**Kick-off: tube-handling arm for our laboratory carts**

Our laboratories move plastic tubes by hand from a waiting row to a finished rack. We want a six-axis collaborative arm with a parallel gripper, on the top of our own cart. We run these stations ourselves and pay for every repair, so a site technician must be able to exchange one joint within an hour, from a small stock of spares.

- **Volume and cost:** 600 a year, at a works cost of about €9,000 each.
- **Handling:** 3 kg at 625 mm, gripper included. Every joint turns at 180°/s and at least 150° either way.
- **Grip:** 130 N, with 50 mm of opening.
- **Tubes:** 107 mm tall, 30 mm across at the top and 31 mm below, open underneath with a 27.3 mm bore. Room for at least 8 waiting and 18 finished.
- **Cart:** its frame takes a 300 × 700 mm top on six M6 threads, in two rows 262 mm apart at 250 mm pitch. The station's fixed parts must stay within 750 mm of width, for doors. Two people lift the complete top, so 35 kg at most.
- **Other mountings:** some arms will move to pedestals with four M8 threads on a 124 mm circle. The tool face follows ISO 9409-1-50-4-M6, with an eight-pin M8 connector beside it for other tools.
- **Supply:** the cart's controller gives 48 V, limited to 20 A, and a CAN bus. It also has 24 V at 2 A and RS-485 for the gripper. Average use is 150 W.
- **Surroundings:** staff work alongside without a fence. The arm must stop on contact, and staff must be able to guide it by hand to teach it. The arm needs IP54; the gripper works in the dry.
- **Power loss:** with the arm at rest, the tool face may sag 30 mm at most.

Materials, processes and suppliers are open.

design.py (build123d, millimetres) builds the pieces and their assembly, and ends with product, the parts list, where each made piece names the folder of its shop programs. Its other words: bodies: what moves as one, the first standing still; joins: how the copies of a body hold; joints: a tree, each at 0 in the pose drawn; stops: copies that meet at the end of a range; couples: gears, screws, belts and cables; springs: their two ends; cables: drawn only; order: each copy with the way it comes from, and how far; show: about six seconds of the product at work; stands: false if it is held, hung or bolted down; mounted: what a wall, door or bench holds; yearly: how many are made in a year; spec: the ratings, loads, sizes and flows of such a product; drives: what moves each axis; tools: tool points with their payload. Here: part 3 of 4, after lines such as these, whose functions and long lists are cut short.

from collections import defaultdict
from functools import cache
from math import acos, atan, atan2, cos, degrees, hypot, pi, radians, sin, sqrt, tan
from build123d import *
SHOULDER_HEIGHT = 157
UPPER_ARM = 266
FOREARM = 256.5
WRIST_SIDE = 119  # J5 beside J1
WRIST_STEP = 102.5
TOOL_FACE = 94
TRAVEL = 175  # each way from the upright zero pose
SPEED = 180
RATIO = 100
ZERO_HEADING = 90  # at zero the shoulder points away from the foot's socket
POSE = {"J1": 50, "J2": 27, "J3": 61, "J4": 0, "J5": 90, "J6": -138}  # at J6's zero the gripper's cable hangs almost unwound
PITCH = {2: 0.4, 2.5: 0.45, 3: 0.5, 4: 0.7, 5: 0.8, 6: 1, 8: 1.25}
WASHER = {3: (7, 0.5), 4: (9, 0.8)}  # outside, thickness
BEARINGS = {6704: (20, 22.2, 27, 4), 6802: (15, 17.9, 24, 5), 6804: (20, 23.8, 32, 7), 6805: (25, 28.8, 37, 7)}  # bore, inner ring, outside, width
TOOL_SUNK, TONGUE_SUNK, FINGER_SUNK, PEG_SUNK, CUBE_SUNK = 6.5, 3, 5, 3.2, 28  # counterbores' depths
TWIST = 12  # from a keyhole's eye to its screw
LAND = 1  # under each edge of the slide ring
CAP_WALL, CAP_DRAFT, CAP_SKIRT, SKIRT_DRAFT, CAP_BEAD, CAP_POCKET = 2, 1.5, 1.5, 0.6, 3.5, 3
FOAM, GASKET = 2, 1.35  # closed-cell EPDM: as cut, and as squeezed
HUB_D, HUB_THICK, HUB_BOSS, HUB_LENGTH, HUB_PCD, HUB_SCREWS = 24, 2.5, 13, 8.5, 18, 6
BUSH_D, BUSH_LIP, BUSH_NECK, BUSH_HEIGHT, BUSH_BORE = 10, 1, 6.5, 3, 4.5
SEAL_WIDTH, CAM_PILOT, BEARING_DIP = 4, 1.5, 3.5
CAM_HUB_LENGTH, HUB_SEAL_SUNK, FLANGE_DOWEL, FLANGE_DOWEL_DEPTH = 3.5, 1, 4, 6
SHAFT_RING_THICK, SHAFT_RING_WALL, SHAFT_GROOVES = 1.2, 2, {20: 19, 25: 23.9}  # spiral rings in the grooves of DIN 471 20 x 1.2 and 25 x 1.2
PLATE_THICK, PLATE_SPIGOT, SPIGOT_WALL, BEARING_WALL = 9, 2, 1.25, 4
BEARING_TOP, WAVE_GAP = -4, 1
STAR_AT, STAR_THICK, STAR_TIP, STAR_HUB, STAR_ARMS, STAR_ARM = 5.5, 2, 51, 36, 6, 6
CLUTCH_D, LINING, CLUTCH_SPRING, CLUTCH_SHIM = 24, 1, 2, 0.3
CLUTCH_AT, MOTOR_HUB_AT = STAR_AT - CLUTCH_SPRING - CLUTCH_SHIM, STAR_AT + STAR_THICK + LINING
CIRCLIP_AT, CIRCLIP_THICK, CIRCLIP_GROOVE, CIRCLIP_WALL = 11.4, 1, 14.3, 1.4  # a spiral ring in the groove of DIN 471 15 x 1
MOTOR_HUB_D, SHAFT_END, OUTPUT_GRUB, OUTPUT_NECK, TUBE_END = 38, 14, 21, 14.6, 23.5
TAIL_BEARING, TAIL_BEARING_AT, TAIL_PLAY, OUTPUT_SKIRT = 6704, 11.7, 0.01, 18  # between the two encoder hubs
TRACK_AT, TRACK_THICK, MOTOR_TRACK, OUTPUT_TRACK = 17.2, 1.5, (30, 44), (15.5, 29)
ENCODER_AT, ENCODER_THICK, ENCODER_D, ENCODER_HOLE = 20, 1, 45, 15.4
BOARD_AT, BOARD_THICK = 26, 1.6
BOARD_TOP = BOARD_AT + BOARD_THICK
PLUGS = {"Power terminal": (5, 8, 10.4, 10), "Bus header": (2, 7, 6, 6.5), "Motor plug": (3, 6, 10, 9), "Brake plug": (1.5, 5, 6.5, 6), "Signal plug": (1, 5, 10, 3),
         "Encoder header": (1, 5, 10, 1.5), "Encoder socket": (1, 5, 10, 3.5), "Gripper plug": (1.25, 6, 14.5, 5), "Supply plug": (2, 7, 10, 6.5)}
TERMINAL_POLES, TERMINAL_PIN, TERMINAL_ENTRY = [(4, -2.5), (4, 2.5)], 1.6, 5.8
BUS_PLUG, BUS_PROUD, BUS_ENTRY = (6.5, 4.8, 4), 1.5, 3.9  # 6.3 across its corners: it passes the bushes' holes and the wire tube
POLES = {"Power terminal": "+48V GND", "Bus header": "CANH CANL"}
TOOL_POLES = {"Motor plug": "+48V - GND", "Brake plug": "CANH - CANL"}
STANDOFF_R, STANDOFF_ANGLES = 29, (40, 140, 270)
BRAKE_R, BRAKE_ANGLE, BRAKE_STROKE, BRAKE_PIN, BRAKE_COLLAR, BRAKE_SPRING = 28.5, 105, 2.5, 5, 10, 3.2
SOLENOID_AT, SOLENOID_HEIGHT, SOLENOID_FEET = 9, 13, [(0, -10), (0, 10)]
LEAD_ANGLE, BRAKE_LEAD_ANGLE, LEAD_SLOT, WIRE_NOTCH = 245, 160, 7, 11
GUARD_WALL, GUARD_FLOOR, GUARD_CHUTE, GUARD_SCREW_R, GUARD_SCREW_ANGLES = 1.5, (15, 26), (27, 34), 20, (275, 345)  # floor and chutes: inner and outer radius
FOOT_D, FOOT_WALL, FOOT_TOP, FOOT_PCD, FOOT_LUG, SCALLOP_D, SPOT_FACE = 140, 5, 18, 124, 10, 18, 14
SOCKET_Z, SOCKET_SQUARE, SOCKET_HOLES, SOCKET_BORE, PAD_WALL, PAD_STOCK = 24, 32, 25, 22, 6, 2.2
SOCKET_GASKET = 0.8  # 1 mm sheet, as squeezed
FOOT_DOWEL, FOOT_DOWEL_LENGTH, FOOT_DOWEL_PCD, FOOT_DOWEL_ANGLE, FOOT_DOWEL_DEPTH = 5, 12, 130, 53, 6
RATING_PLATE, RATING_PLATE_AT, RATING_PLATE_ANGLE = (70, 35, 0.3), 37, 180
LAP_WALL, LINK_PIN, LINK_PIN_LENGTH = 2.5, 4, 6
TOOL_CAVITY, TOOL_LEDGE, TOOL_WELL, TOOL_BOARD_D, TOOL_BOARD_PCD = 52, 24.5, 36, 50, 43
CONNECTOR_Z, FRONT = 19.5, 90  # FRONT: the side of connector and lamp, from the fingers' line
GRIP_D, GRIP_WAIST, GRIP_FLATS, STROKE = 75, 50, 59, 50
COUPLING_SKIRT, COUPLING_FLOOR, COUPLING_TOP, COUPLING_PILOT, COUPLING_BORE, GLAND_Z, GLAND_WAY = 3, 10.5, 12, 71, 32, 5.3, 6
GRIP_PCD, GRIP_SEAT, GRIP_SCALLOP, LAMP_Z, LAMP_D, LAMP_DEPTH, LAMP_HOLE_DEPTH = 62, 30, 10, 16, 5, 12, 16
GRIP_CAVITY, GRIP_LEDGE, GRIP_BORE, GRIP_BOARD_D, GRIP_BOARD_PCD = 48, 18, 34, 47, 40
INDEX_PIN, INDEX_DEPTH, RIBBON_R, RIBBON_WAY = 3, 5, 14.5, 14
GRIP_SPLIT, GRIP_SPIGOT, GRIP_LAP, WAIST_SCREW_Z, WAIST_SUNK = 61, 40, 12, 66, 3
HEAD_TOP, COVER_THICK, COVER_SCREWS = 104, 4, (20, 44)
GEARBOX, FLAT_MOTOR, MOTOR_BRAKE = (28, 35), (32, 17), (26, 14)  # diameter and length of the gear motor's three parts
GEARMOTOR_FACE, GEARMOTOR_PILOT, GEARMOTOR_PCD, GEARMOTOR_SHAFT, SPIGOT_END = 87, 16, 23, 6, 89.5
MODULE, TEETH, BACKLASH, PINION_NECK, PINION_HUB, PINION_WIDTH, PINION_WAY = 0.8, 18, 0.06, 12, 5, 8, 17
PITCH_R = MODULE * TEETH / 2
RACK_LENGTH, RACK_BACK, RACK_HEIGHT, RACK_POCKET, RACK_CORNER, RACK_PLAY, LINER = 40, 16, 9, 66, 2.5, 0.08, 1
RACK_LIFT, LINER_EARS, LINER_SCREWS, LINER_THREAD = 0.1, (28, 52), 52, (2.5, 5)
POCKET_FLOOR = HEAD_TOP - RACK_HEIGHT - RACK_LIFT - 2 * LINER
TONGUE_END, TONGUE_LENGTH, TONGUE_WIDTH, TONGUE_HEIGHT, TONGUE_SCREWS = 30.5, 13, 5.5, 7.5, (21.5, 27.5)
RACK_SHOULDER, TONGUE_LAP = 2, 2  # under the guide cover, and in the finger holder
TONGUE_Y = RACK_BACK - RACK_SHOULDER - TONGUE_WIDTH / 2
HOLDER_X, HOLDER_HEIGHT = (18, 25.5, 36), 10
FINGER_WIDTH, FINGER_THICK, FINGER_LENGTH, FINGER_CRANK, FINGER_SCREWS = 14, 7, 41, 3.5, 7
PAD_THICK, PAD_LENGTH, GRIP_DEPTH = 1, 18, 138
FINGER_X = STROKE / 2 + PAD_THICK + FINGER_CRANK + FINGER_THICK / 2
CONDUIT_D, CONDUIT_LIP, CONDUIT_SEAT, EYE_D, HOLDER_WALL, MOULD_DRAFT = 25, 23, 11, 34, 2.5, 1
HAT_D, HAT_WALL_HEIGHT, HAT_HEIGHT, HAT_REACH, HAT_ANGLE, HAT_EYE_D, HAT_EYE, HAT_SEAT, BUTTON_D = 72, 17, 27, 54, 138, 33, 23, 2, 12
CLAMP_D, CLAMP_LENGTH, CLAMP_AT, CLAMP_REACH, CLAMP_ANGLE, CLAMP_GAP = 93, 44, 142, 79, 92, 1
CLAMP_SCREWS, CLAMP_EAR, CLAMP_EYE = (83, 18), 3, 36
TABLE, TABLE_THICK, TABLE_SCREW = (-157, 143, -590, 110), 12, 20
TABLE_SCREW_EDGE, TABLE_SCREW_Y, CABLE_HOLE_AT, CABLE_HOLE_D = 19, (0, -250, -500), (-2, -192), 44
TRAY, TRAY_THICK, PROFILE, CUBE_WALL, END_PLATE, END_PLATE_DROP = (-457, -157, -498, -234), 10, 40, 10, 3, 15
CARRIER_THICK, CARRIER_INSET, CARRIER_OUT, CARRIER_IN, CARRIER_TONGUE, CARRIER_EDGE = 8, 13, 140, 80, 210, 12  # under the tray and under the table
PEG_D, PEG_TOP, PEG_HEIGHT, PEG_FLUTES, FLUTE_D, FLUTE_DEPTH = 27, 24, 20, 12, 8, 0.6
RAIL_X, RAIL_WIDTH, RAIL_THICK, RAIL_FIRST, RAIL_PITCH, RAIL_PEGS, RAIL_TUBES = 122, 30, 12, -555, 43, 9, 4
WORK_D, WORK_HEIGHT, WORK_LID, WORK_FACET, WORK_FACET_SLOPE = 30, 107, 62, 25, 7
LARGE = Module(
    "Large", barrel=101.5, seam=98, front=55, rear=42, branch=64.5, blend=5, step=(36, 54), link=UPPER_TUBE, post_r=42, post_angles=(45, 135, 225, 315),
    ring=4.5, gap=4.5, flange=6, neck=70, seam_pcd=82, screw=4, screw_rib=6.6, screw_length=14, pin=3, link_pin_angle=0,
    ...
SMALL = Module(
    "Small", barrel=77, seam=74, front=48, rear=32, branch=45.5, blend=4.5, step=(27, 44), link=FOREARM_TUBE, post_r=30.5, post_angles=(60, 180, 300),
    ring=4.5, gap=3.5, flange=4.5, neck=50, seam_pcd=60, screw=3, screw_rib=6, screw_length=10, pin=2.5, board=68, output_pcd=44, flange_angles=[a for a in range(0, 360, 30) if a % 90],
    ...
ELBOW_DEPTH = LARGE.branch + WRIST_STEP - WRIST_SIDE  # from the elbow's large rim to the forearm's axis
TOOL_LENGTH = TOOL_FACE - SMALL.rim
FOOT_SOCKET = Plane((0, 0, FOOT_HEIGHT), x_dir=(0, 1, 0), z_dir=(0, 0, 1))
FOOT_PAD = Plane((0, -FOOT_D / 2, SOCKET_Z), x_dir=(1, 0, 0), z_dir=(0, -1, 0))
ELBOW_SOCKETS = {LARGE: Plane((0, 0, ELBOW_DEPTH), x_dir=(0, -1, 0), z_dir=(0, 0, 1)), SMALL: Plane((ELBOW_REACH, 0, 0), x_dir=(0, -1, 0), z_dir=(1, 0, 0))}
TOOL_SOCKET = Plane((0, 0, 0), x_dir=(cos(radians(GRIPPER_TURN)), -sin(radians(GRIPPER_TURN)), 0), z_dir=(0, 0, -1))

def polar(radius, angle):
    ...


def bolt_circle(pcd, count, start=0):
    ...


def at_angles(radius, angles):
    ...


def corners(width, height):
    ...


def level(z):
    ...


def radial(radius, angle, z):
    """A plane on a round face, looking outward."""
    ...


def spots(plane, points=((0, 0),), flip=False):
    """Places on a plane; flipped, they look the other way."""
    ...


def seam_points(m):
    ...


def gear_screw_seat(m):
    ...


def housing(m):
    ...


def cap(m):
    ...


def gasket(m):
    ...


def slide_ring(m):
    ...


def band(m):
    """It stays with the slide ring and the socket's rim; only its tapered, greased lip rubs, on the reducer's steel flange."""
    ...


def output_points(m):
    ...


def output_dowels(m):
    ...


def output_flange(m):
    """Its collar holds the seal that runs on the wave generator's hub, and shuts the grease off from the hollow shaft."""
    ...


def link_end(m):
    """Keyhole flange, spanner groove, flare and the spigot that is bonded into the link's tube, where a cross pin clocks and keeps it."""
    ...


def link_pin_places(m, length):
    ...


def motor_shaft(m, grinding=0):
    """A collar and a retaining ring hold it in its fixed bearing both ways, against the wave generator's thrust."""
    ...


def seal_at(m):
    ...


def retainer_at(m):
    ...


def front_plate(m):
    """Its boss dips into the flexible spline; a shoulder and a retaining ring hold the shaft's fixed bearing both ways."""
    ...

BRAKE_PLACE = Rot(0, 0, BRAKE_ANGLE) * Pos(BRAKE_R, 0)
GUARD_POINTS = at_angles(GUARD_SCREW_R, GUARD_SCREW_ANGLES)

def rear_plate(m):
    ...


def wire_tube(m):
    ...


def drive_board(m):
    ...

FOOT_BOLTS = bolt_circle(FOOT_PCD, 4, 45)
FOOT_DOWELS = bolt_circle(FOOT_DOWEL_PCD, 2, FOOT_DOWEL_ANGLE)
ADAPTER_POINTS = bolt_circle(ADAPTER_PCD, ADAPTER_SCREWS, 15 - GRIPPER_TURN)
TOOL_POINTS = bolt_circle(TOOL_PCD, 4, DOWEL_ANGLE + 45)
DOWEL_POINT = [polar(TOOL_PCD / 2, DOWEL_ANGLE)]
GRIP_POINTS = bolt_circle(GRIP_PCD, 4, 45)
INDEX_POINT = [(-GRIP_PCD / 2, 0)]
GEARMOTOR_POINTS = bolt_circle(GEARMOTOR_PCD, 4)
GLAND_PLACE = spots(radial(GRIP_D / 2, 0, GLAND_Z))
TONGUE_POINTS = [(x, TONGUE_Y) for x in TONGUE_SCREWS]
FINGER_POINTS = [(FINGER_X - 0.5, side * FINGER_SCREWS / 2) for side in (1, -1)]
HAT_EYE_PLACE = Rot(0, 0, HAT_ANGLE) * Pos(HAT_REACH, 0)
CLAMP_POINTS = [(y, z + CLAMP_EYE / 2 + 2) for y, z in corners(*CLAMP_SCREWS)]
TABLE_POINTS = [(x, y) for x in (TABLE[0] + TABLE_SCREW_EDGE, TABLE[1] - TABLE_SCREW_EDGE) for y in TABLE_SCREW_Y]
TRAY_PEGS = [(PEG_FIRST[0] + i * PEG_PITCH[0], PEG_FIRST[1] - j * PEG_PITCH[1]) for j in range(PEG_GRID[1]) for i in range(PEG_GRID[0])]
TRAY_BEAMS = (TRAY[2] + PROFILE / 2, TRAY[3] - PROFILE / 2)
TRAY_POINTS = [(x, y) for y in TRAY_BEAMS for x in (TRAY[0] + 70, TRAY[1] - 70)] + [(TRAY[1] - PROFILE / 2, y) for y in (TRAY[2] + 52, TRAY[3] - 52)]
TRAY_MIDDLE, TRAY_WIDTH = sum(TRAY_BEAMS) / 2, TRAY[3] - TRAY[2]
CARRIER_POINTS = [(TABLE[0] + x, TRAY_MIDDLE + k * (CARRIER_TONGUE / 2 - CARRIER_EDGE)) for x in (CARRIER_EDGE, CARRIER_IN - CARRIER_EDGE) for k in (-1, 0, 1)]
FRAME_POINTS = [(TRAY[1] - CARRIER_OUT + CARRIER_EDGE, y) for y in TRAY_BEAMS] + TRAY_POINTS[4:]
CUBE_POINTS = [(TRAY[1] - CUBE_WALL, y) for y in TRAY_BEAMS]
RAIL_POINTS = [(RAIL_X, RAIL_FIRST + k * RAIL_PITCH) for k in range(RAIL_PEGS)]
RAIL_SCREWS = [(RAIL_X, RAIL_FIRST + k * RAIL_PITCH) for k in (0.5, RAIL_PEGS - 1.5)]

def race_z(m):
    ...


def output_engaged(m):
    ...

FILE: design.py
def make_large_link_end():
    return link_end(LARGE)


def make_large_motor_shaft():
    return motor_shaft(LARGE)


def make_large_front_plate():
    return front_plate(LARGE)


def make_large_rear_plate():
    return rear_plate(LARGE)


def make_large_wire_tube():
    return wire_tube(LARGE)


def make_large_drive_board():
    return drive_board(LARGE)


def make_small_housing():
    return housing(SMALL)


def make_small_cap():
    return cap(SMALL)


def make_small_cap_gasket():
    return gasket(SMALL)


def make_small_slide_ring():
    return slide_ring(SMALL)


def make_small_band():
    return band(SMALL)


def make_small_output_flange():
    return output_flange(SMALL)


def make_small_link_end():
    return link_end(SMALL)


def make_small_motor_shaft():
    return motor_shaft(SMALL)


def make_small_front_plate():
    return front_plate(SMALL)


def make_small_rear_plate():
    return rear_plate(SMALL)


def make_small_wire_tube():
    return wire_tube(SMALL)


def make_small_drive_board():
    return drive_board(SMALL)


# ---- Places of the copies, and the order in which they go together
PLACES, BODIES, PIECES = defaultdict(list), defaultdict(list), {}
JOINS, JOINTS, COUPLES, DRIVES, STOPS, SPRINGS, CABLES, ORDER = [], [], [], [], [], [], [], []
BODIES["base"] = []
ABOVE, BELOW, SIDE = (0, 0, 1), (0, 0, -1), (1, 0, 0)
FLIP = Rot(180, 0, 0)
ORANGE, BLACK, BLACK_METAL, STEEL = "#f28a1e paint", "#1e1e1e plastic", "#222224 anodised aluminium", "steel"


def point(frame, x=0, y=0, z=0):
    return [round(v, 4) for v in (frame * Pos(x, y, z)).position]


def way(frame, direction=ABOVE):
    return [round(v, 6) for v in (frame * Pos(*direction)).position - frame.position]


def up(z):
    return Pos(0, 0, z)


def put(piece, body, frame, places=(Location(),)):
    """Copies of a piece on a body; gives their names."""
    names = [f"{piece}-{len(PLACES[piece]) + k + 1}" for k in range(len(places))]
    PLACES[piece] += [frame * place for place in places]
    BODIES[body] += names
    return names


def move(names, frame, direction=ABOVE, travel=40):
    return {"put": names, "from": way(frame, direction), "travel": travel}


def screws(piece, body, frame, places, travel=20):
    return move(put(piece, body, frame, places), frame * places[0], ABOVE, travel)


def group(name, first, *steps):
    ORDER.append({"group": name, "steps": [{"put": first}, *steps]})
    return ["@" + name]


def join(these, those, how):
    JOINS.extend([a, b, how] for a in these for b in those)


def cable(d, colour, *through):
    CABLES.append({"d": d, "finish": colour, "through": [[body, point(frame, *at), way(frame, Vector(direction).normalized())] for body, frame, at, direction in through]})


def pin_places(z, points, flip=False):
    """Diamond pins stand with their lands across the radius, and leave the centring to the pilot."""
    return [Pos(x, y, z) * Rot(0, 0, degrees(atan2(y, x))) * Rot(180 * flip, 0, 0) for x, y in points]


def seam_screws(m, body, socket):
    return screws(f"{m.name} coupling screw", body, socket, spots(level(LAND), seam_points(m)))


def couple(m, body, socket, comes, has_socket):
    """Heads and washers pass the keyholes and a twist traps them. The locating screw clocks the seam, and its head shuts its notch."""
    sense = -1 if has_socket else 1
    ring, rubber = put(f"{m.name} slide ring", body, socket * up(0.1)), put(f"{m.name} band", body, socket)
    return [
        {**move(comes, socket, (0, 0, sense), 20), "turn": {"at": point(socket), "axis": way(socket), "angle": -sense * TWIST}},
        screws(f"{m.name} locating screw", body, socket, spots(radial(m.seam / 2, 0, m.pin_z))),
        # Now a thin torque spanner tightens the ten screws crosswise through the open groove: M4 to 3 N m, M3 to 1.3. Friction then bears 240 and 100 N m.
        {"put": ring, "in_place": "opened"},
        {"put": rubber, "in_place": "opened"}]  # a closed ring: parked beside the seam beforehand, then stretched over it


# Red and black are 1.5 mm2 in FEP, blue and white a twisted pair: net, diameter, place in the wire bush, lane in the branch
WIRES = {"red": ("+48V", 2.1, (1.05, 0.5), 3.3), "black": ("GND", 2.1, (-1.05, 0.5), 1.1),
         "blue": ("CANH", 1.2, (-0.6, -1.2), -1.1), "white": ("CANL", 1.2, (0.6, -1.2), -2.6)}
PORT_R, PORT_SIDE, PORT_BACK, WIRE_BEND = 14.5, 4.4, 7, 6.3


def connectors(m):
    """Where each connector sits on the drive board. Motor and brake plug in under its edge, where the housing's rim is low and a finger reaches."""
    top, branch, edge = up(BOARD_THICK), m.wire_r - PORT_BACK, m.board / 2 - 0.5
    return {
        "Power terminal": [top * Rot(0, 0, 90) * Pos(PORT_R, 0), top * Pos(branch, PORT_SIDE) * Rot(0, 0, 180)],
        "Bus header": [top * Rot(0, 0, -90) * Pos(PORT_R, 0), top * Pos(branch, -PORT_SIDE) * Rot(0, 0, 180)],
        "Motor plug": [Rot(0, 0, LEAD_ANGLE) * Pos(edge - PLUGS["Motor plug"][1], 0) * FLIP],
        "Brake plug": [Rot(0, 0, BRAKE_LEAD_ANGLE) * Pos(edge - PLUGS["Brake plug"][1], 0) * FLIP],
        "Encoder socket": [ENCODER_PLUG * FLIP]}


def pole_of(colour, poles):
    """The connector that takes a wire's net, and where its pole lies across it."""
    net = WIRES[colour][0]
    piece, nets = next((piece, nets.split()) for piece, nets in poles.items() if net in nets.split())
    return piece, (nets.index(net) - (len(nets) - 1) / 2) * PLUGS[piece][0]


def wire_ends(m, colour):
    """Where a wire enters its pole on the drive board: on the tube's side, and on the branch's."""
    piece, y = pole_of(colour, POLES)
    entry = Pos(0, y, TERMINAL_ENTRY) if piece == "Power terminal" else Pos(-BUS_PROUD, y, BUS_ENTRY)
    return [point(up(m.deck + BOARD_AT) * place * entry) for place in connectors(m)[piece]]

def joint(name, m, frame, body, output, output_body, moves):
    """One joint module, built aside: its housing is on one body, its output flange on another."""
    n, spin, deck, board = m.name, f"{name} rotor", frame * up(m.deck), frame * up(m.deck + BOARD_AT)
    brake, pin_body = deck * BRAKE_PLACE, f"{name} brake pin"
    shell = put(f"{n} housing", body, frame)
    core, coils = put(f"{n} stator", body, frame), put(f"{n} winding", body, frame)
    plate, cover = put(f"{n} rear plate", body, frame), put(f"{n} front plate", body, frame)
    seal, retainer = put(f"{n} shaft seal", body, frame * up(seal_at(m))), put(f"{n} retaining ring", body, frame * up(retainer_at(m)))
    shaft, magnets = put(f"{n} motor shaft", spin, frame), put(f"{n} rotor", spin, frame)
    tail_bearing = [put(f"Bearing {TAIL_BEARING} {ring} ring", on, deck * up(TAIL_BEARING_AT))[0] for ring, on in (("inner", output_body), ("outer", spin))]
    front, rear = (put(f"Bearing {number} inner ring", spin, place) + put(f"Bearing {number} outer ring", body, place) for number, place in (
        (m.front_bearing, frame * up(m.bearing_at)), (m.rear_bearing, deck * up(BEARING_TOP - BEARINGS[m.rear_bearing][3]))))
    case, spline, cam = put(f"{n} reducer", body, frame), put(f"{n} reducer output", output_body, output), put(f"{n} wave generator", spin, frame)
    face, tail = output * up(-m.face), deck * Rot(0, 0, 180)  # the tube's cross hole faces the low side of the rim
    hub, tube = put("Hub plate", output_body, face), put(f"{n} wire tube", output_body, tail * up(TUBE_END - m.tube_length))
    flange, hub_seal = put(f"{n} output flange", output_body, output * up(-m.rim)), put(f"{n} hub seal", output_body, output * up(SEAL_WIDTH - HUB_SEAL_SUNK - m.output_face) * FLIP)
    dowels = put("Flange dowel", output_body, output, pin_places(-m.output_face, output_dowels(m)))
    solenoid, plunger, pin = put("Brake solenoid", body, brake), put("Brake plunger", pin_body, brake), put("Brake pin", pin_body, brake)
    guide, spring, slip = put("Brake guide", body, brake * up(-PLATE_THICK)), put("Brake spring", body, brake), f"{name} brake star"
    star, lining = put("Brake star", slip, deck * up(STAR_AT) * Rot(0, 0, BRAKE_ANGLE)), put("Friction washer", spin, deck * up(STAR_AT + STAR_THICK))
    motor_hub, motor_track = put("Motor encoder hub", spin, deck), put("Motor encoder ring", spin, deck * up(TRACK_AT))
    output_hub, output_track = put("Output encoder hub", output_body, tail), put("Output encoder ring", output_body, tail * up(TRACK_AT))
    reader = put("Encoder board", body, deck * up(ENCODER_AT))
    reader_plug = put("Encoder header", body, deck * up(ENCODER_AT + ENCODER_THICK) * ENCODER_PLUG)
    driver = put(f"{n} drive board", body, board)
    plugs = {piece: put(piece, body, board, places) for piece, places in connectors(m).items()}
    stands, posts = at_angles(STANDOFF_R, STANDOFF_ANGLES), at_angles(m.post_r, m.post_angles)
    for these, those, how in (
            (core, shell, "glue"), (magnets, shaft, "glue"), (tube, hub, "press"), (guide, plate, "press"), (motor_track, motor_hub, "glue"), (output_track, output_hub, "glue"),
            (front[:1] + rear[:1], shaft, "press"), (front[1:] + seal, cover, "press"), (pin, plunger, "glue"), (lining, motor_hub, "glue"),
            (hub_seal, flange, "press"), (dowels, flange, "press"), (tail_bearing[1:], motor_hub, "press"), (motor_hub, shaft, "glue"),  # retaining compound fills the play on the flats
            (sum(plugs.values(), []), driver, "solder"), (reader_plug, reader, "solder")):
        join(these, those, how)
    guard = [move(put("Wire guard", body, deck), frame), screws("Short screw", body, deck, spots(level(GUARD_WALL), GUARD_POINTS))] if m is SMALL else []
    # The module's own leads go through it finished and tested: the bus pair first, with its plugs on, then the power wires in their ferrules.
    # A tied bush grips them in the hub plate and another in the drive board, so they twist only between the two, and lie still at every terminal and plug.
    grips = []
    for on, seat, holder in ((output_body, face * FLIP, hub), (body, board * up(BOARD_THICK), driver)):
        bush, tie = put("Wire bush", on, seat), put("Cable tie", on, seat * up(BUSH_LIP))
        join(bush, holder, "snap")
        join(tie, bush, "clamp")
        grips += [move(bush, seat), {"put": tie, "in_place": "tied"}]
    steps = [
        move(core + coils, frame, BELOW, 80),
        move(group(f"{name} rear plate", plate, move(guide, frame)), frame, ABOVE, 50),
        screws("Plate screw", body, deck, spots(Plane.XY, m.plate_points)),
        move(put(f"{n} wave washer", body, deck * up(BEARING_TOP)), frame, BELOW, 90),
        move(group(
            f"{name} shaft", shaft, move(front, frame, BELOW),
            {"put": put(f"{n} shaft ring", spin, frame * up(m.bearing_at - SHAFT_RING_THICK)), "in_place": "wound"},
            move(group(f"{name} front plate", cover, move(seal, frame)), frame, BELOW),  # warmed to 80 C, it slips over its bearing, which has C3 play
            {"put": retainer, "in_place": "wound"}, move(magnets, frame, ABOVE, 70), move(rear, frame)), frame, BELOW, 100),
        move(put(f"{n} O-ring", body, frame * up(m.gear_back - 0.4)), frame, BELOW),
        move(case + spline + cam, frame, BELOW),
        screws(f"{n} reducer screw", body, frame, spots(level(gear_screw_seat(m)), at_angles(m.gear_pcd / 2, m.rib_angles), flip=True), 40),
        screws(f"{n} cam screw", spin, frame, spots(level(m.cam_at), bolt_circle(m.cam_pcd, 4, 45), flip=True)),
        # Pin and seal are pressed into the bare flange, flat on the anvil. Its spigot and the wave generator's seat are wetted with anaerobic sealant.
        move(group(f"{name} output flange", flange, *[move(pressed, frame) for pressed in (dowels, hub_seal) if pressed]), frame, BELOW),
        screws(f"{n} flange screw", output_body, face, spots(level(m.screw + 0.2), output_points(m), flip=True)),
        move(group(f"{name} wire tube", hub, move(tube, frame)), frame, BELOW, 130),
        screws("Hub screw", output_body, face, spots(Plane.XY, bolt_circle(HUB_PCD, HUB_SCREWS, 30), flip=True)),
        *guard,
        move(put("Thrust collar", spin, deck), frame),
        move(spring, frame),
        move(group(f"{name} solenoid", solenoid + plunger, move(pin, frame, BELOW)), frame),
        screws("Short screw", body, brake, spots(level(1.5), SOLENOID_FEET), 30),
        move(put("Clutch shim", spin, deck * up(CLUTCH_AT)), frame),
        move(put(f"{n} clutch wave spring", spin, deck * up(CLUTCH_AT + CLUTCH_SHIM)), frame),
        move(star, frame),
        move(group(f"{name} motor encoder", motor_hub, move(lining, frame, BELOW), move(motor_track, frame)), frame),
        {"put": put("Circlip", spin, deck * up(CIRCLIP_AT)), "in_place": "wound"},
        move(tail_bearing, frame),
        move(group(f"{name} output encoder", output_hub, move(output_track, frame)), frame),
        screws("Set screw", output_body, tail, spots(radial(OUTPUT_NECK / 2, 0, OUTPUT_GRUB))),
        screws("Encoder standoff", body, deck, spots(Plane.XY, stands), 40),
        move(group(f"{name} encoder board", reader, move(reader_plug, frame)), frame),
        screws("Board standoff", body, deck, spots(level(ENCODER_AT + ENCODER_THICK), stands)),
        screws("Cap post", body, deck, spots(Plane.XY, posts), 45),
        move(group(f"{name} drive board", driver, *[move(plugs[piece], board * places[0]) for piece, places in connectors(m).items()]), frame),
        screws("Board screw", body, deck, spots(level(BOARD_TOP), stands)),
        *grips,
        *[move(put("Bus plug", body, board * place), board * place, (-1, 0, 0), BUS_PLUG[0]) for place in connectors(m)["Bus header"]],
        seam_screws(m, body, frame * m.socket.location)]

    axis = way(frame, ABOVE if name == "J1" else BELOW)
    JOINTS.append({"name": name, "type": "hinge", "on": output_body if moves == body else body, "moves": moves, "at": point(frame, z=race_z(m)), "axis": axis,
                   "range": [-TRAVEL - POSE[name], TRAVEL - POSE[name]]})
    JOINTS.append({"name": spin, "type": "hinge", "on": body, "moves": spin, "at": point(frame, z=m.bearing_at), "axis": axis})
    JOINTS.append({"name": slip, "type": "hinge", "on": spin, "moves": slip, "at": point(deck, z=STAR_AT + 1), "axis": axis, "holds_by": lining + star})
    JOINTS.append({"name": pin_body, "type": "slide", "on": body, "moves": pin_body, "at": point(brake), "axis": way(frame), "range": [0, BRAKE_STROKE], "holds_by": plunger + solenoid})
    STOPS.extend({"joint": pin_body, "at": at, "between": plunger + solenoid} for at in (0, BRAKE_STROKE))
    SPRINGS.append({"copy": spring[0], "from": [body, point(brake)], "to": [pin_body, point(brake, z=BRAKE_SPRING)]})
    COUPLES.append({"follows": spin, "drive": name, "ratio": (RATIO + 1) * (-1 if moves == body else 1), "between": cam + spline, "unit": True})
    DRIVES.append({"joint": name, "by": core + magnets, "rated": m.rated, "peak": m.peak, "speed": SPEED, "brake": True})

    leads, (motor_plug,), (brake_plug,) = frame * Rot(0, 0, LEAD_ANGLE), connectors(m)["Motor plug"], connectors(m)["Brake plug"]
    for y in (-2, 0, 2):
        cable(1.4, "black plastic", (body, leads, (m.stator / 2 - 4.5, y, m.stack_end + m.winding), ABOVE),
              (body, leads, (m.stator / 4 + 18, y, m.deck), ABOVE), (body, board * motor_plug, (3, -y, PLUGS["Motor plug"][3]), BELOW))
    for side in (-1, 1):
        z = SOLENOID_AT + 4 + 0.7 * side
        cable(1, "black plastic", (body, brake, (3, 7, z), (0, 1, 0)), (body, deck * Rot(0, 0, STANDOFF_ANGLES[1]), (STANDOFF_R + 4, 0, z), (0, 1, 0)),
              (body, board * brake_plug, (2.5, 1.5 * side, PLUGS["Brake plug"][3]), BELOW))
    return group(name, shell, *steps)


def tube_run(m, frame, body, output, output_body, colour):
    """From the drive board in an arch to its bush, down the wire tube, and out of the bush in the output flange."""
    (a, b), (x, y, z), mouth = WIRES[colour][2], wire_ends(m, colour)[0], m.deck + BOARD_TOP + BUSH_HEIGHT - 0.5
    side = 1 if y > 0 else -1
    return [(body, frame, (x, y, z), (0, -side, 0)), (body, frame, (a, b + side * WIRE_BEND, mouth + 3 * WIRES[colour][1]), (0, -side, 0)), (body, frame, (a, b, mouth), BELOW),
            (body, frame, (a, b, m.deck + TUBE_END), BELOW), (output_body, output, (a, -b, BUSH_HEIGHT - m.face), BELOW), (output_body, output, (a, -b, -BUSH_HEIGHT - m.face), BELOW)]


def branch_run(m, frame, body, colour):
    """From the branch's well through the wire opening, up beside the stator and the brake, and over the drive board's edge."""
    lane, (x, y, z) = WIRES[colour][3], wire_ends(m, colour)[1]
    return [(body, frame, (m.wire_r, lane, m.floor - m.wire_r - BUSH_HEIGHT), ABOVE), (body, frame, (m.wire_r, lane, m.deck + TRACK_AT - 1), ABOVE),
            (body, frame, (m.wire_r, y, z - m.wire_r + x), ABOVE), (body, frame, (x, y, z), (-1, 0, 0))]


def branch_mouth(m, frame, body, colour):
    return [(body, frame, (m.floor - BUSH_HEIGHT, WIRES[colour][3], 0), (-1, 0, 0))]


def back(run):
    return [(body, frame, at, tuple(-v for v in direction)) for body, frame, at, direction in run[::-1]]


# The chain of frames. A module's frame and that of its output differ by the joint's angle.
ENCODER_PLUG = Pos(9, -16) * Rot(0, 0, 90)
CART = up(END_PLATE_DROP)
BASE = CART * up(TABLE_THICK)
INLET = BASE * FOOT_PAD.location * up(SOCKET_GASKET)
SEAM_1 = BASE * FOOT_SOCKET.location
OUT_1 = SEAM_1 * up(LARGE.rim)
J1 = BASE * up(SHOULDER_HEIGHT) * Rot(0, 0, ZERO_HEADING + POSE["J1"])
SEAM_2 = J1 * LARGE.socket.location
OUT_2 = SEAM_2 * up(LARGE.rim)
J2 = OUT_2 * Rot(0, 0, -POSE["J2"])
UPPER_ROOT = J2 * LARGE.socket.location
J3 = J2 * Pos(UPPER_ARM, 0) * Rot(0, 0, 180)
UPPER_TIP = J3 * LARGE.socket.location
ELBOW = J3 * up(-LARGE.rim - ELBOW_DEPTH) * Rot(0, 0, 180 - POSE["J3"])
SEAM_3 = ELBOW * ELBOW_SOCKETS[LARGE].location
OUT_3 = SEAM_3 * up(LARGE.rim)
FOREARM_ROOT = ELBOW * ELBOW_SOCKETS[SMALL].location
J4 = ELBOW * Pos(FOREARM, 0) * Rot(0, 180, 0)
FOREARM_TIP = J4 * SMALL.socket.location
NEXT_WRIST = up(-SMALL.rim) * SMALL.socket.location.inverse()
OUT_4 = J4 * Rot(0, 0, -POSE["J4"])
J5 = OUT_4 * NEXT_WRIST
OUT_5 = J5 * Rot(0, 0, -POSE["J5"])
J6 = OUT_5 * NEXT_WRIST
OUT_6 = J6 * Rot(0, 0, -POSE["J6"])
TOOL = OUT_6 * up(-SMALL.rim) * TOOL_SOCKET.location.inverse()
HAND = TOOL * up(TOOL_LENGTH)
HAT = J6 * up(SMALL.top + 0.3)
CLAMP = UPPER_ROOT * up(CLAMP_AT - LARGE.branch) * Rot(0, 0, -CLAMP_ANGLE)
MODULES = {
    "J1": (LARGE, J1, "shoulder", OUT_1, "base"), "J2": (LARGE, J2, "upper arm", OUT_2, "shoulder"), "J3": (LARGE, J3, "upper arm", OUT_3, "forearm"),
    "J4": (SMALL, J4, "forearm", OUT_4, "wrist 1"), "J5": (SMALL, J5, "wrist 1", OUT_5, "wrist 2"), "J6": (SMALL, J6, "wrist 2", OUT_6, "hand")}
BEAM_LENGTH, CROSS_LENGTH = TRAY[1] - TRAY[0] - PROFILE - END_PLATE, TRAY_WIDTH - 2 * PROFILE


def table():
    # Of the cart, which houses the controller and carries its pendant, only the top plate is drawn
    return [{"put": put("Table plate", "base", CART)}, screws("Table screw", "base", BASE, spots(Plane.XY, TABLE_POINTS))]


def tray_and_rail():
    *along, middle = [Plane((TRAY[0] + END_PLATE, y, PROFILE / 2), x_dir=(0, 1, 0), z_dir=SIDE).location for y in (*TRAY_BEAMS, TRAY_MIDDLE)]
    carrier, beams = put("Tray carrier", "base", CART * up(-CARRIER_THICK)), put("Tray beam", "base", CART, along)
    cubes = put("Corner cube", "base", CART, [place * up(BEAM_LENGTH) * FLIP for place in along])
    cross = put("Tray cross beam", "base", CART * Plane((TRAY[1] - PROFILE / 2, TRAY[2] + PROFILE, PROFILE / 2), x_dir=SIDE, z_dir=(0, 1, 0)).location)
    nuts, low_nuts = put("Slot nut", "base", CART, spots(level(PROFILE - 4), TRAY_POINTS)), put("Slot nut", "base", CART, spots(level(4), FRAME_POINTS, flip=True))
    underside, tray_top, rail_top, left = level(-CARRIER_THICK), level(PROFILE + TRAY_THICK), level(RAIL_THICK), (-1, 0, 0)
    tray, rail = put("Tray", "base", CART * up(PROFILE)), put("Peg rail", "base", BASE)
    tray_pegs, rail_pegs = put("Peg", "base", CART, spots(tray_top, TRAY_PEGS)), put("Peg", "base", BASE, spots(rail_top, RAIL_POINTS))
    first, *others = spots(rail_top, RAIL_POINTS[-RAIL_TUBES:])
    taken, waiting, done = put("Work tube", "tube", BASE * first), put("Work tube", "base", BASE, others), put("Work tube", "base", CART, spots(tray_top, TRAY_PEGS[:1]))
    join(waiting, rail, "rests")
    join(done, tray, "rests")
    frame = group(
        "tray frame", carrier, move(cross, BASE), move([nuts[4], low_nuts[2]], BASE, (0, -1, 0)), move([nuts[5], low_nuts[3]], BASE, (0, 1, 0)),
        move(beams, BASE, ABOVE, 50), move(nuts[1:4:2] + low_nuts[:2], BASE, left, 260), move(nuts[0:4:2], BASE, left, 100),
        screws("Frame screw", "base", CART, spots(underside, FRAME_POINTS, flip=True)),
        move(cubes, BASE, ABOVE, 50), screws("Beam screw", "base", CART, [place * up(BEAM_LENGTH + CUBE_WALL) for place in along], 70),
        screws("Cube screw", "base", CART, spots(level(PROFILE - CUBE_SUNK), CUBE_POINTS), 60),
        move(put("Tray end plate", "base", CART * middle * up(-END_PLATE)), BASE, left),
        screws("End plate screw", "base", CART, [place * up(-END_PLATE) * FLIP for place in along]))
    return [
        move(frame, BASE, left, 100), screws("Carrier screw", "base", CART, spots(underside, CARRIER_POINTS, flip=True)),
        move(group("tray", tray, move(tray_pegs, BASE), screws("Peg screw", "base", CART, spots(level(PROFILE), TRAY_PEGS, flip=True))), BASE),
        move(group("rail", rail, move(rail_pegs, BASE), screws("Peg screw", "base", BASE, spots(level(PEG_SUNK), RAIL_POINTS, flip=True), 30)), BASE),
        screws("Tray screw", "base", CART, spots(tray_top, TRAY_POINTS), 30), screws("Tray screw", "base", BASE, spots(rail_top, RAIL_SCREWS), 30),
        move(taken + waiting + done, BASE)]


def foot():
    dowels = put("Foot dowel", "base", BASE, spots(level(FOOT_DOWEL_DEPTH - 1 - FOOT_DOWEL_LENGTH), FOOT_DOWELS))
    join(dowels, ["Table plate-1"], "press")
    return [
        move(dowels, BASE),
        move(put("Foot", "base", BASE), BASE),
        screws("Foot bolt", "base", BASE, spots(level(FOOT_LUG), FOOT_BOLTS), 70),
        move(put("Socket gasket", "base", INLET * up(-(1 + SOCKET_GASKET) / 2)), INLET),
        move(put("Arm socket", "base", INLET), INLET),
        screws("Socket screw", "base", INLET, spots(level(2), corners(SOCKET_HOLES, SOCKET_HOLES))),
        move(put("Arm plug", "base", INLET), INLET),
        seam_screws(LARGE, "base", SEAM_1)]


def link(m, piece, body, root, tip):
    start, places = root * up(m.flare), link_pin_places(m, (tip.position - root.position).length - 2 * m.flare)
    tube, ends = put(piece, body, start), put(f"{m.name} link end", body, Location(), [root, tip])
    pins = put("Link pin", body, start, [place * up(-LINK_PIN_LENGTH - 0.1) for place in places])
    join(ends, tube, "glue")
    join(pins, tube, "press")
    return group(piece, tube, move(ends[:1], root, BELOW), move(ends[1:], tip, BELOW), move(pins, start * places[0]))  # pinned before the adhesive sets


# The joints' kinds of plug serve here too: for power and bus on the tool board, for the lamp on the gripper board.
TOOL_PLUGS = {"Motor plug": [Pos(0, 3.5, BOARD_THICK) * Rot(0, 0, -90)], "Brake plug": [Pos(0, -8.5, BOARD_THICK) * Rot(0, 0, 90)],
              "Signal plug": [Pos(13, -6, BOARD_THICK) * Rot(0, 0, 45)]}
GRIPPER_PLUGS = {"Supply plug": [Pos(-9.3, 0, BOARD_THICK) * Rot(0, 0, 180)], "Gripper plug": [Pos(0, RIBBON_R - 4, BOARD_THICK) * Rot(0, 0, -90)],
                 "Bus header": [Pos(0, -17, BOARD_THICK) * Rot(0, 0, 90)]}
TOOL_BOARD, GRIPPER_BOARD = TOOL * up(TOOL_LEDGE) * FLIP, HAND * up(GRIP_LEDGE) * FLIP


def small_board(piece, frame, pcd, sockets):
    board, steps = put(piece, "hand", frame), []
    for plug, places in sockets.items():
        for place in places:
            steps.append(move(put(plug, "hand", frame * place), frame * place))
            join(steps[-1]["put"], board, "solder")
            if plug == "Bus header":
                steps.append(move(put("Bus plug", "hand", frame * place), frame * place, (-1, 0, 0), BUS_PLUG[0]))
    return move(group(piece, board, *steps), frame), screws("Short screw", "hand", frame, spots(level(BOARD_THICK), bolt_circle(pcd, 2)))


def tool_end():
    return group(
        "tool end", put("Tool end body", "hand", TOOL),
        *small_board("Tool board", TOOL_BOARD, TOOL_BOARD_PCD, TOOL_PLUGS),
        screws("Tool connector", "hand", TOOL, spots(radial(SMALL.seam / 2, FRONT, CONNECTOR_Z))),
        move(put("Adapter ring", "hand", TOOL), TOOL, BELOW),
        screws("Adapter screw", "hand", TOOL, spots(level(SMALL.recess), ADAPTER_POINTS, flip=True)),
        seam_screws(SMALL, "hand", TOOL * TOOL_SOCKET.location))


def gripper():
    floor, motor_face = POCKET_FLOOR + LINER, HAND * up(GEARMOTOR_FACE)
    base, lamp_at = put("Gripper base", "hand", HAND), HAND * radial(GRIP_D / 2 - LAMP_DEPTH, FRONT, LAMP_Z).location
    lamp = put("Gripper lamp", "hand", lamp_at)
    join(lamp, base, "glue")
    motor, shaft = put("Gripper motor", "hand", motor_face), put("Gripper motor shaft", "pinion", motor_face)
    wheel = HAND * up(floor + 0.5)
    pinion = put("Pinion", "pinion", wheel)
    join(pinion, shaft, "glue")  # retaining compound, beside the set screw on the flat
    JOINTS.append({"name": "grip", "type": "hinge", "on": "hand", "moves": "pinion", "at": point(motor_face), "axis": way(HAND), "range": [0, round(degrees(STROKE / 2 / PITCH_R), 1)]})
    # 3.2 N m is 222 N on each rack. The pads stand 50 from the 40 long guides: 158 N are left on each with friction 0.12, and 130 N with 0.2.
    # The flanks then bear 650 MPa, and 715 at the peak; hardened to 46 and 48 HRC they endure about 1000.
    DRIVES.append({"joint": "grip", "by": motor + shaft, "rated": 3.2, "peak": 3.9, "speed": 600, "brake": True})
    racks, fingers = [], []
    for body, turn in (("right finger", 0), ("left finger", 180)):
        slide = HAND * Rot(0, 0, turn) * up(floor + RACK_LIFT / 2)
        seat = slide * up(RACK_HEIGHT + TONGUE_HEIGHT - TONGUE_LAP)
        rack, holder = put("Rack", body, slide), put("Finger holder", body, seat)
        finger = put("Finger", body, seat * Pos(FINGER_X, 0, HOLDER_HEIGHT) * Rot(90, 0, 0))
        pad = put("Finger pad", body, seat * Pos(STROKE / 2, 0, HOLDER_HEIGHT + FINGER_LENGTH - PAD_LENGTH / 2 - 2) * Rot(0, 90, 0))
        join(pad, finger, "glue")
        racks += rack
        fingers += [
            move(group(body, holder, move(finger, seat), screws("Finger screw", body, seat, spots(level(FINGER_SUNK), FINGER_POINTS, flip=True)), move(pad, seat, (-1, 0, 0))), seat),
            screws("Finger screw", body, seat, spots(level(HOLDER_HEIGHT - TONGUE_SUNK), TONGUE_POINTS))]
        JOINTS.append({"name": body, "type": "slide", "on": "hand", "moves": body, "at": point(slide, 0, TONGUE_Y, RACK_HEIGHT / 2), "axis": way(slide, (-1, 0, 0)), "range": [0, STROKE / 2]})
        COUPLES.append({"follows": body, "drive": "grip", "ratio": radians(PITCH_R), "between": rack + pinion})
        STOPS.extend({"joint": body, "at": at, "between": rack + ["Guide cover-1"]} for at in (0, STROKE / 2))
    head, floor_liner = put("Gripper head", "hand", HAND), put("Floor liner", "hand", HAND * up(POCKET_FLOOR))
    cover, cover_liner = put("Guide cover", "hand", HAND * up(HEAD_TOP)), put("Cover liner", "hand", HAND * up(HEAD_TOP - LINER))
    dowel = put("Dowel", "hand", HAND, pin_places(0, DOWEL_POINT, flip=True))
    index = put("Index pin", "hand", HAND, pin_places(COUPLING_FLOOR, INDEX_POINT))
    coupling = put("Gripper coupling", "hand", HAND)
    sleeve = put("Cable bush", "hand", HAND, spots(radial(COUPLING_BORE / 2 - 1.5, 0, GLAND_Z)))
    join(dowel + index + sleeve, coupling, "press")
    hand = group(
        "gripper base", base, move(motor + shaft, HAND, BELOW, 100), screws("Motor screw", "hand", HAND, spots(level(SPIGOT_END), GEARMOTOR_POINTS)),
        move(pinion, HAND), screws("Pinion set screw", "pinion", wheel, spots(radial(GEARMOTOR_SHAFT / 2 + 2.5, 0, -PINION_HUB / 2))),
        *small_board("Gripper board", GRIPPER_BOARD, GRIP_BOARD_PCD, GRIPPER_PLUGS), move(lamp, lamp_at))  # motor, lamp and cable plug into the board's open side
    return [
        move(group("coupling", coupling, move(dowel, HAND, BELOW), move(index, HAND), move(sleeve, HAND, (-1, 0, 0), 14), screws("Cable gland", "hand", HAND, GLAND_PLACE)), HAND),
        screws("Tool screw", "hand", HAND, spots(level(COUPLING_FLOOR - TOOL_SUNK), TOOL_POINTS), 60),
        move(hand, HAND),
        screws("Gripper screw", "hand", HAND, spots(level(GRIP_SEAT), GRIP_POINTS), 90),
        move(group("gripper head", head, move(floor_liner, HAND), screws("Short screw", "hand", HAND, spots(level(floor), bolt_circle(LINER_SCREWS, 2)))), HAND, ABOVE, 60),
        *[screws("Waist screw", "hand", HAND, spots(radial(GRIP_WAIST / 2 - WAIST_SUNK, angle, WAIST_SCREW_Z))) for angle in (FRONT, -FRONT)],
        move(racks, HAND),
        move(cover_liner, HAND),
        move(cover, HAND),
        screws("Cover screw", "hand", HAND, spots(level(HEAD_TOP + COVER_THICK), corners(*COVER_SCREWS))),
        *fingers]


def caps():
    steps = []
    for name, (m, frame, body, *_) in MODULES.items():
        steps += [move(put(f"{m.name} cap gasket", body, frame * m.rim_plane.offset((GASKET - FOAM) / 2).location), frame), move(put(f"{m.name} cap", body, frame), frame, ABOVE, 45)]
        if name != "J6":
            steps.append(screws("Cap screw", body, frame, spots(level(m.top - CAP_POCKET), at_angles(m.post_r, m.post_angles))))
    return steps


def rating_plate():
    place = UPPER_ROOT * up(RATING_PLATE_AT) * Rot(0, 0, RATING_PLATE_ANGLE)
    plate = put("Rating plate", "upper arm", place)
    join(plate, ["Upper arm tube-1"], "glue")
    return [move(plate, place, SIDE, 20)]


def conduit_holders():
    hat = group("hat", put("Wrist hat", "wrist 2", HAT), move(put("Button", "wrist 2", HAT * up(HAT_HEIGHT)), HAT),
                move(put("Button nut", "wrist 2", HAT * up(HAT_HEIGHT - HOLDER_WALL - 2)), HAT, BELOW))
    ears, other = spots(Plane.YZ.offset(CLAMP_EAR), CLAMP_POINTS), CLAMP * Rot(0, 0, 180)
    bracket, strap = put("Clamp bracket", "upper arm", CLAMP), put("Clamp strap", "upper arm", other)
    join(bracket + strap, ["Upper arm tube-1"], "clamp")
    return [
        move(hat, HAT), screws("Hat screw", "wrist 2", HAT, spots(level(HAT_SEAT), at_angles(SMALL.post_r, SMALL.post_angles)), 40),
        move(bracket, CLAMP, SIDE), move(strap, other, SIDE), screws("Clamp screw", "upper arm", CLAMP, ears, 50)]


def harness():
    """Four wires from the foot's socket from board to board, to the tool end."""
    for colour, (_, d, (a, b), _) in WIRES.items():
        tube = {name: tube_run(*module, colour) for name, module in MODULES.items()}
        branch = {name: branch_run(*module[:3], colour) for name, module in MODULES.items()}
        mouth = {name: branch_mouth(*module[:3], colour) for name, module in MODULES.items()}
        plug, pole = pole_of(colour, TOOL_POLES)
        for run in (
                tube["J1"] + [("base", INLET, (3 * b, -3 * a, -12), ABOVE)],
                tube["J2"] + branch["J1"],
                back(mouth["J2"] + branch["J2"]) + mouth["J3"] + branch["J3"],
                tube["J3"] + [("forearm", FOREARM_ROOT, (a, b, -10), ABOVE)] + mouth["J4"] + branch["J4"],
                tube["J4"] + branch["J5"],
                tube["J5"] + branch["J6"],
                tube["J6"] + [("hand", TOOL_BOARD * TOOL_PLUGS[plug][0], (PLUGS[plug][1] / 2, pole, PLUGS[plug][3]), BELOW)]):
            cable(d, f"{colour} plastic", *run)
    cable(2, "yellow plastic", ("hand", TOOL * radial(SMALL.seam / 2 - 11, FRONT, CONNECTOR_Z).location, (-1, 0, 0), BELOW),
          ("hand", TOOL_BOARD, (4, -14, BOARD_THICK + 6), (1, 1, 0)), ("hand", TOOL_BOARD * TOOL_PLUGS["Signal plug"][0], (0, 0, 1.6), SIDE))
    for y, colour in ((1, "blue plastic"), (-1, "black plastic")):
        cable(1, colour, ("hand", HAND * radial(GRIP_D / 2 - LAMP_DEPTH, FRONT, LAMP_Z).location, (0, y, 0), BELOW), ("hand", GRIPPER_BOARD * GRIPPER_PLUGS["Bus header"][0], (-BUS_PROUD, -y, BUS_ENTRY), SIDE))
    cable(1, "grey plastic",  # the gripper motor's ribbon of ten cores
          ("hand", HAND, (0, -RIBBON_R, GEARMOTOR_FACE - GEARBOX[1] - FLAT_MOTOR[1]), BELOW), ("hand", GRIPPER_BOARD, (0, RIBBON_R, BOARD_THICK - 1), ABOVE),
          ("hand", GRIPPER_BOARD * GRIPPER_PLUGS["Gripper plug"][0], (0, 0, 3), SIDE))

def outer_cables():
    eye, (x, y) = HAT * HAT_EYE_PLACE, CABLE_HOLE_AT
    cable(CONDUIT_D, "#161616 plastic",  # its corrugations are left out
          ("base", BASE, (x, y - 6, -TABLE_THICK + 1), ABOVE), ("base", BASE, (x + 2, y - 6, 10), (0.1, 0, 1)), ("base", BASE, (90, -180, 85), (1, 0.25, 0)),
          ("base", BASE, (188, -80, 3), (0.1, 1, -0.3)), ("base", BASE, (156, 15, 12), (-0.6, 1, 0.1)), ("base", BASE, (88, 95, 16), (-1, 0.9, 0.35)),
          ("upper arm", CLAMP, (CLAMP_REACH, 0, -100), ABOVE), ("upper arm", CLAMP, (CLAMP_REACH, 0, 0), ABOVE), ("upper arm", CLAMP, (CLAMP_REACH, 0, CLAMP_LENGTH), ABOVE),
          ("forearm", BASE, (-119, 57, 465), (-0.3, -0.3, 1)), ("forearm", BASE, (-206, -35, 540), (-1, -1, 0.4)), ("wrist 1", BASE, (-355, -195, 576), (-1, -1, 0)),
          ("wrist 2", eye, (0, 0, HAT_EYE + 4), BELOW), ("wrist 2", eye, (0, 0, HAT_EYE - 11), BELOW))
    cable(4, "#2a2a2a rubber",  # 279 free from eye to gland; J6's range winds it from -133 to 217 degrees round the wrist, which takes 241
          ("wrist 2", eye, (-4, 0, HAT_EYE - 11), BELOW), ("wrist 2", eye, (-4, 0, -4), BELOW), ("wrist 2", J6, (*polar(44, HAT_ANGLE + 32), 0), (0, -0.2, -1)),
          ("wrist 2", J6, (*polar(46, HAT_ANGLE + 95), -48), (*polar(1, HAT_ANGLE + 185), -0.1)), ("hand", HAND, (70, 15, -39), (1, -0.3, 0.4)),
          ("hand", HAND, (99, 3, -12), ABOVE), ("hand", HAND, (GRIP_D / 2 + 46, 0, GLAND_Z), (-1, 0, 0)), ("hand", HAND, (COUPLING_BORE / 2 - 1, 0, GLAND_Z), (-1, 0, 0)),
          ("hand", GRIPPER_BOARD * GRIPPER_PLUGS["Supply plug"][0], (0, 0, 4.4), SIDE))
    cable(2, "grey plastic", ("wrist 2", eye, (2, 3, HAT_EYE - 9), BELOW), ("wrist 2", eye, (-9, 0, 4), (-1, 0, 0)), ("wrist 2", eye, (9 - HAT_REACH, 0, 4), (-1, 0, 0)),
          ("wrist 2", HAT, (0, 0, HAT_HEIGHT - 14), ABOVE))
    cable(9, "black rubber", ("base", INLET, (0, 0, 54), ABOVE), ("base", BASE, (x, y + 11.5, -TABLE_THICK + 1), (0, -0.2, -1)))


STEPS = table()
MOUNTED = [name for step in STEPS for name in step["put"]]
STEPS += foot()
STEPS += couple(LARGE, "base", SEAM_1, joint("J1", *MODULES["J1"], "shoulder"), False)
STEPS += couple(LARGE, "shoulder", SEAM_2, joint("J2", *MODULES["J2"], "upper arm"), False)
STEPS += couple(LARGE, "upper arm", UPPER_ROOT, link(LARGE, "Upper arm tube", "upper arm", UPPER_ROOT, UPPER_TIP), False)
STEPS += couple(LARGE, "upper arm", UPPER_TIP, joint("J3", *MODULES["J3"], "forearm"), True)
STEPS += couple(LARGE, "forearm", SEAM_3, group("elbow", put("Elbow", "forearm", ELBOW), seam_screws(LARGE, "forearm", SEAM_3), seam_screws(SMALL, "forearm", FOREARM_ROOT)), True)
STEPS += couple(SMALL, "forearm", FOREARM_ROOT, link(SMALL, "Forearm tube", "forearm", FOREARM_ROOT, FOREARM_TIP), False)
STEPS += couple(SMALL, "forearm", FOREARM_TIP, joint("J4", *MODULES["J4"], "wrist 1"), True)
STEPS += couple(SMALL, "wrist 1", OUT_4 * up(-SMALL.rim), joint("J5", *MODULES["J5"], "wrist 2"), True)
STEPS += couple(SMALL, "wrist 2", OUT_5 * up(-SMALL.rim), joint("J6", *MODULES["J6"], "hand"), True)
STEPS += couple(SMALL, "hand", OUT_6 * up(-SMALL.rim), tool_end(), True)
STEPS += caps() + rating_plate() + gripper() + conduit_holders() + tray_and_rail()
harness()
outer_cables()


# ---- At work: a tube goes from the rail to the tray
def holding(x, y, z):
    """The joints' moves that set the fingers round a tube which stands there."""
    out = sqrt(x * x + y * y - WRIST_SIDE ** 2)
    ahead, rise = out - WRIST_STEP, z + WORK_HEIGHT + GRIP_DEPTH + TOOL_FACE - TABLE_THICK - SHOULDER_HEIGHT
    elbow = acos((hypot(ahead, rise) ** 2 - UPPER_ARM ** 2 - FOREARM ** 2) / (2 * UPPER_ARM * FOREARM))
    shoulder = atan2(ahead, rise) - atan2(FOREARM * sin(elbow), UPPER_ARM + FOREARM * cos(elbow))
    angles = {"J1": degrees(atan2(y, x) - atan2(out, WRIST_SIDE)) % 360 - ZERO_HEADING, "J2": degrees(shoulder), "J3": degrees(elbow), "J4": degrees(shoulder + elbow) - 90}
    return {name: round(angle - POSE[name], 3) for name, angle in (angles | {"J6": POSE["J6"] + angles["J1"] - POSE["J1"]}).items()}


def work_cycle():
    pick, drop = Vector(*RAIL_POINTS[-RAIL_TUBES]), Vector(*TRAY_PEGS[8])
    middle, across = (pick + drop) / 2, (drop - pick).normalized()
    centre = across * middle.dot(across)
    tray, rail = PROFILE + TRAY_THICK, TABLE_THICK + RAIL_THICK
    high = tray + PEG_HEIGHT + 10
    swing, shut = -round((pick - centre).get_angle(drop - centre), 3), round(degrees((STROKE - WORK_D) / 2 / PITCH_R), 1)
    JOINTS.append({"name": "tube", "type": "turn-slide", "on": "base", "moves": "tube", "at": point(CART, centre.X, centre.Y, rail), "axis": ABOVE, "loose": True,
                   "range": {"slide": [0, high - rail], "turn": [swing, 0]}, "after": {"tube.slide": high - rail}})
    carry = [(swing * k / 8, centre + (pick - centre).rotate(Axis.Z, swing * k / 8)) for k in range(1, 9)]
    return [{"move": moves, "seconds": seconds, "steady": seconds < 0.2} for moves, seconds in (
        (holding(*TRAY_PEGS[0], high), 0.3),
        (holding(pick.X, pick.Y, high), 1),
        (holding(pick.X, pick.Y, rail), 0.4),
        ({"grip": shut}, 0.3),
        *[({**holding(pick.X, pick.Y, rail + lift), "tube.slide": lift}, 0.1) for lift in ((high - rail) * k / 4 for k in range(1, 5))],
        *[({**holding(at.X, at.Y, high), "tube.turn": turn}, 0.12) for turn, at in carry],
        *[({**holding(drop.X, drop.Y, z), "tube.slide": z - rail}, 0.15) for z in ((high + tray) / 2, tray)],
        ({"grip": 0}, 0.3),
        (holding(drop.X, drop.Y, high + 30), 0.4),
        ({"J1": 35, "J2": -35, "J3": 25, "J4": 25, "J5": -50, "J6": 150, "grip": 190}, 1.1),
        (dict.fromkeys([*POSE, "grip"], 0), 1.1))]


SHOW = work_cycle()


# ---- What is made, and what is bought
def made(name, material, finish, **more):
    PIECES[name] = {"folder": name.lower().replace(" ", "_"), "material": material, "finish": finish, **more}


def bought(name, sold_as, material, finish, grams, *threads, **more):
    PIECES[name] = {"bought": sold_as, "material": material, "finish": finish, "grams": grams, **({"threads": list(threads)} if threads else {}), **more}


def thread(d, start, end, at=(0, 0), male=False, pitch=None):
    return {"male": male, "d": d, "pitch": pitch or PITCH[d], "from": [*at, start], "to": [*at, end]}


ALUMINIUM = "aluminium 6061-T6"
# Every screw and standoff that goes into metal is set with thread locker, which also seals its hole.
BLACK_SCREWS = {"Clamp screw": "TAPPING 2.9x13", "Cube screw": "ISO4762 M5x20", "Hat screw": "ISO4762 M3x12", "Tray screw": "ISO10642 M5x20", "Cover screw": "ISO10642 M3x12", "Plate screw": "ISO4762 M3x16",
                "Tool screw": "ISO4762 M6x10", "Motor screw": "ISO10642 M2.5x8",
                "Pinion set screw": "ISO4026 M3x3", "Beam screw": "ISO4762 M8x25", "Peg screw": "TAPPING 3.5x16",
                "Carrier screw": "ISO10642 M4x14", "Frame screw": "ISO10642 M5x18", "End plate screw": "ISO7380 M8x16"}
BRIGHT_SCREWS = {"Cap screw": "ISO4762 M3x8", "Socket screw": "ISO4762 M3x8", "Hub screw": "ISO7045 M2x6", "Short screw": "ISO4762 M2.5x6", "Board screw": "ISO7045 M2.5x5",
                 "Adapter screw": "ISO10642 M2.5x10", "Foot bolt": "ISO4762 M8x20", "Gripper screw": "ISO4762 M5x25", "Waist screw": "ISO4762 M3x6",
                 "Finger screw": "ISO4762 M2.5x10", "Table screw": f"ISO10642 M6x{TABLE_SCREW}"}
UNIT_GRAMS = {LARGE: (470, 330, 70, 325, 190, 220), SMALL: (260, 160, 30, 130, 80, 70)}
MOTOR_RATINGS = {LARGE: "1.05 N m 8.6 A 330 W", SMALL: "0.2 N m 2 A 65 W"}
GEAR_RATINGS = {LARGE: "64 N m on average, 107 peak, 191 for a moment", SMALL: "14 N m on average, 36 peak, 70 for a moment"}
# The stars slip at 1.12 and 0.45 N m, or 113 and 45 at the joint; weight and payload ask 63 of J2 at worst. Stopping that load from full speed puts 106 to 135 N m on its reducer.
# With the spring 15 % off and friction from 0.3 to 0.5, J2 would hold 71 N m and stop with 180 at most. Each star's slip is tried after running in,
# before the motor encoder hub is bonded; thicker shims then bring the large ones to 1 N m or more, or 100 at the joint.
CLUTCH_SPRINGS = {LARGE: "five nested turns, 150 N", SMALL: "two nested turns, 60 N"}

for m in (LARGE, SMALL):
    n = m.name
    made(f"{n} housing", "aluminium A380", ORANGE)
    made(f"{n} cap", "PC-ABS", BLACK)
    made(f"{n} cap gasket", "foam", "black rubber")
    made(f"{n} slide ring", "acetal (POM)", BLACK, flexible=True)
    made(f"{n} band", "rubber NBR", "black rubber")
    made(f"{n} output flange", "aluminium 7075-T6", BLACK_METAL)
    made(f"{n} link end", ALUMINIUM, ORANGE)
    made(f"{n} motor shaft", "alloy steel 42CrMo4", STEEL)
    made(f"{n} front plate", ALUMINIUM, "aluminium")
    made(f"{n} rear plate", ALUMINIUM, "aluminium")
    made(f"{n} wire tube", "stainless steel 304", "stainless steel")
    made(f"{n} drive board", "FR4", "green plastic")
    gear = f"strain wave reducer size {m.size}, {RATIO}:1, full-length high-torque hat type with crossed roller bearing and a ground input hub, {GEAR_RATINGS[m]}"
    motor = f"frameless brushless motor {m.stator} x {m.stack}, 48 V {MOTOR_RATINGS[m]}"
    for (piece, unit, material, finish), grams in zip((
            ("reducer", gear, STEEL, "blackened steel"), ("reducer output", gear, STEEL, STEEL), ("wave generator", gear, STEEL, STEEL),
            ("stator", motor, STEEL, STEEL), ("winding", motor, "copper", "copper"), ("rotor", motor, STEEL, "nickel")), UNIT_GRAMS[m]):
        bought(f"{n} {piece}", unit, material, finish, grams)
    PIECES[f"{n} reducer output"]["threads"] = [thread(m.screw, -m.output_face, -m.output_face + output_engaged(m) + 2, at) for at in output_points(m)]
    bought(f"{n} shaft seal", f"radial shaft seal {m.journal} x {m.seal} x {SEAL_WIDTH} NBR", "rubber NBR", "black rubber", 2)
    bought(f"{n} hub seal", f"radial shaft seal {m.cam_hub} x {m.hub_seal} x {SEAL_WIDTH} NBR, springless, low friction", "rubber NBR", "black rubber", 2)
    bought(f"{n} wave washer", f"wave washer for bearing {m.rear_bearing}, free height 2", "spring steel", STEEL, 1)
    bought(f"{n} clutch wave spring", f"wave spring 15 x 22, free height 3.6, {CLUTCH_SPRINGS[m]} at {CLUTCH_SPRING}", "spring steel", STEEL, 1)
    bought(f"{n} retaining ring", f"spiral retaining ring for a {BEARINGS[m.front_bearing][2]} bore, light duty", "spring steel", STEEL, 1.2, flexible=True)
    bought(f"{n} shaft ring", f"spiral retaining ring for a {m.journal} shaft, to the groove of DIN 471", "spring steel", "blackened steel", 1.4, flexible=True)
    bought(f"{n} coupling screw", f"hexagon screw with captive washer ISO 10644 M{m.screw} x {m.screw_length}, 8.8", STEEL, "blackened steel", {3: 1.1, 4: 2.4}[m.screw],
           thread(m.screw, 0, WASHER[m.screw][1] - m.screw_length, male=True))
    PIECES[f"{n} O-ring"] = {"bought": f"ORING {m.race + 2}x1"}
    # Class 12.9: M4 to 4.5 N m, M3 to 2. Friction then bears 325 N m at the large flange and 255 at its reducer's case; 90 and 130 at the small ones.
    BLACK_SCREWS |= {f"{n} flange screw": f"ISO4762 M{m.screw}x{m.screw_length} 12.9", f"{n} locating screw": f"ISO4762 M{m.pin}x6",
                     f"{n} reducer screw": f"ISO4762 M3x{m.gear_screw} 12.9", f"{n} cam screw": f"ISO4762 M{m.cam_screw}x10"}

made("Foot", "aluminium A356", "#1e1e1e paint")
made("Elbow", "aluminium A356", ORANGE)
made("Upper arm tube", ALUMINIUM, ORANGE)
made("Forearm tube", ALUMINIUM, ORANGE)
made("Brake star", "steel C45", "blackened steel")
made("Brake pin", "alloy steel 42CrMo4", STEEL)
made("Wire bush", "rubber NBR", "black rubber")
made("Pinion", "alloy steel 42CrMo4", STEEL)
made("Rack", "stainless steel 420", "stainless steel")
made("Finger pad", "rubber NBR", "black rubber")
made("Table plate", ALUMINIUM, "#26221f paint")
made("Tray carrier", ALUMINIUM, "aluminium")
made("Tray end plate", ALUMINIUM, "#3a3c42 paint")
made("Peg", "ABS", BLACK)
for piece in ("Motor encoder hub", "Output encoder hub", "Hub plate", "Finger holder"):
    made(piece, ALUMINIUM, "aluminium")
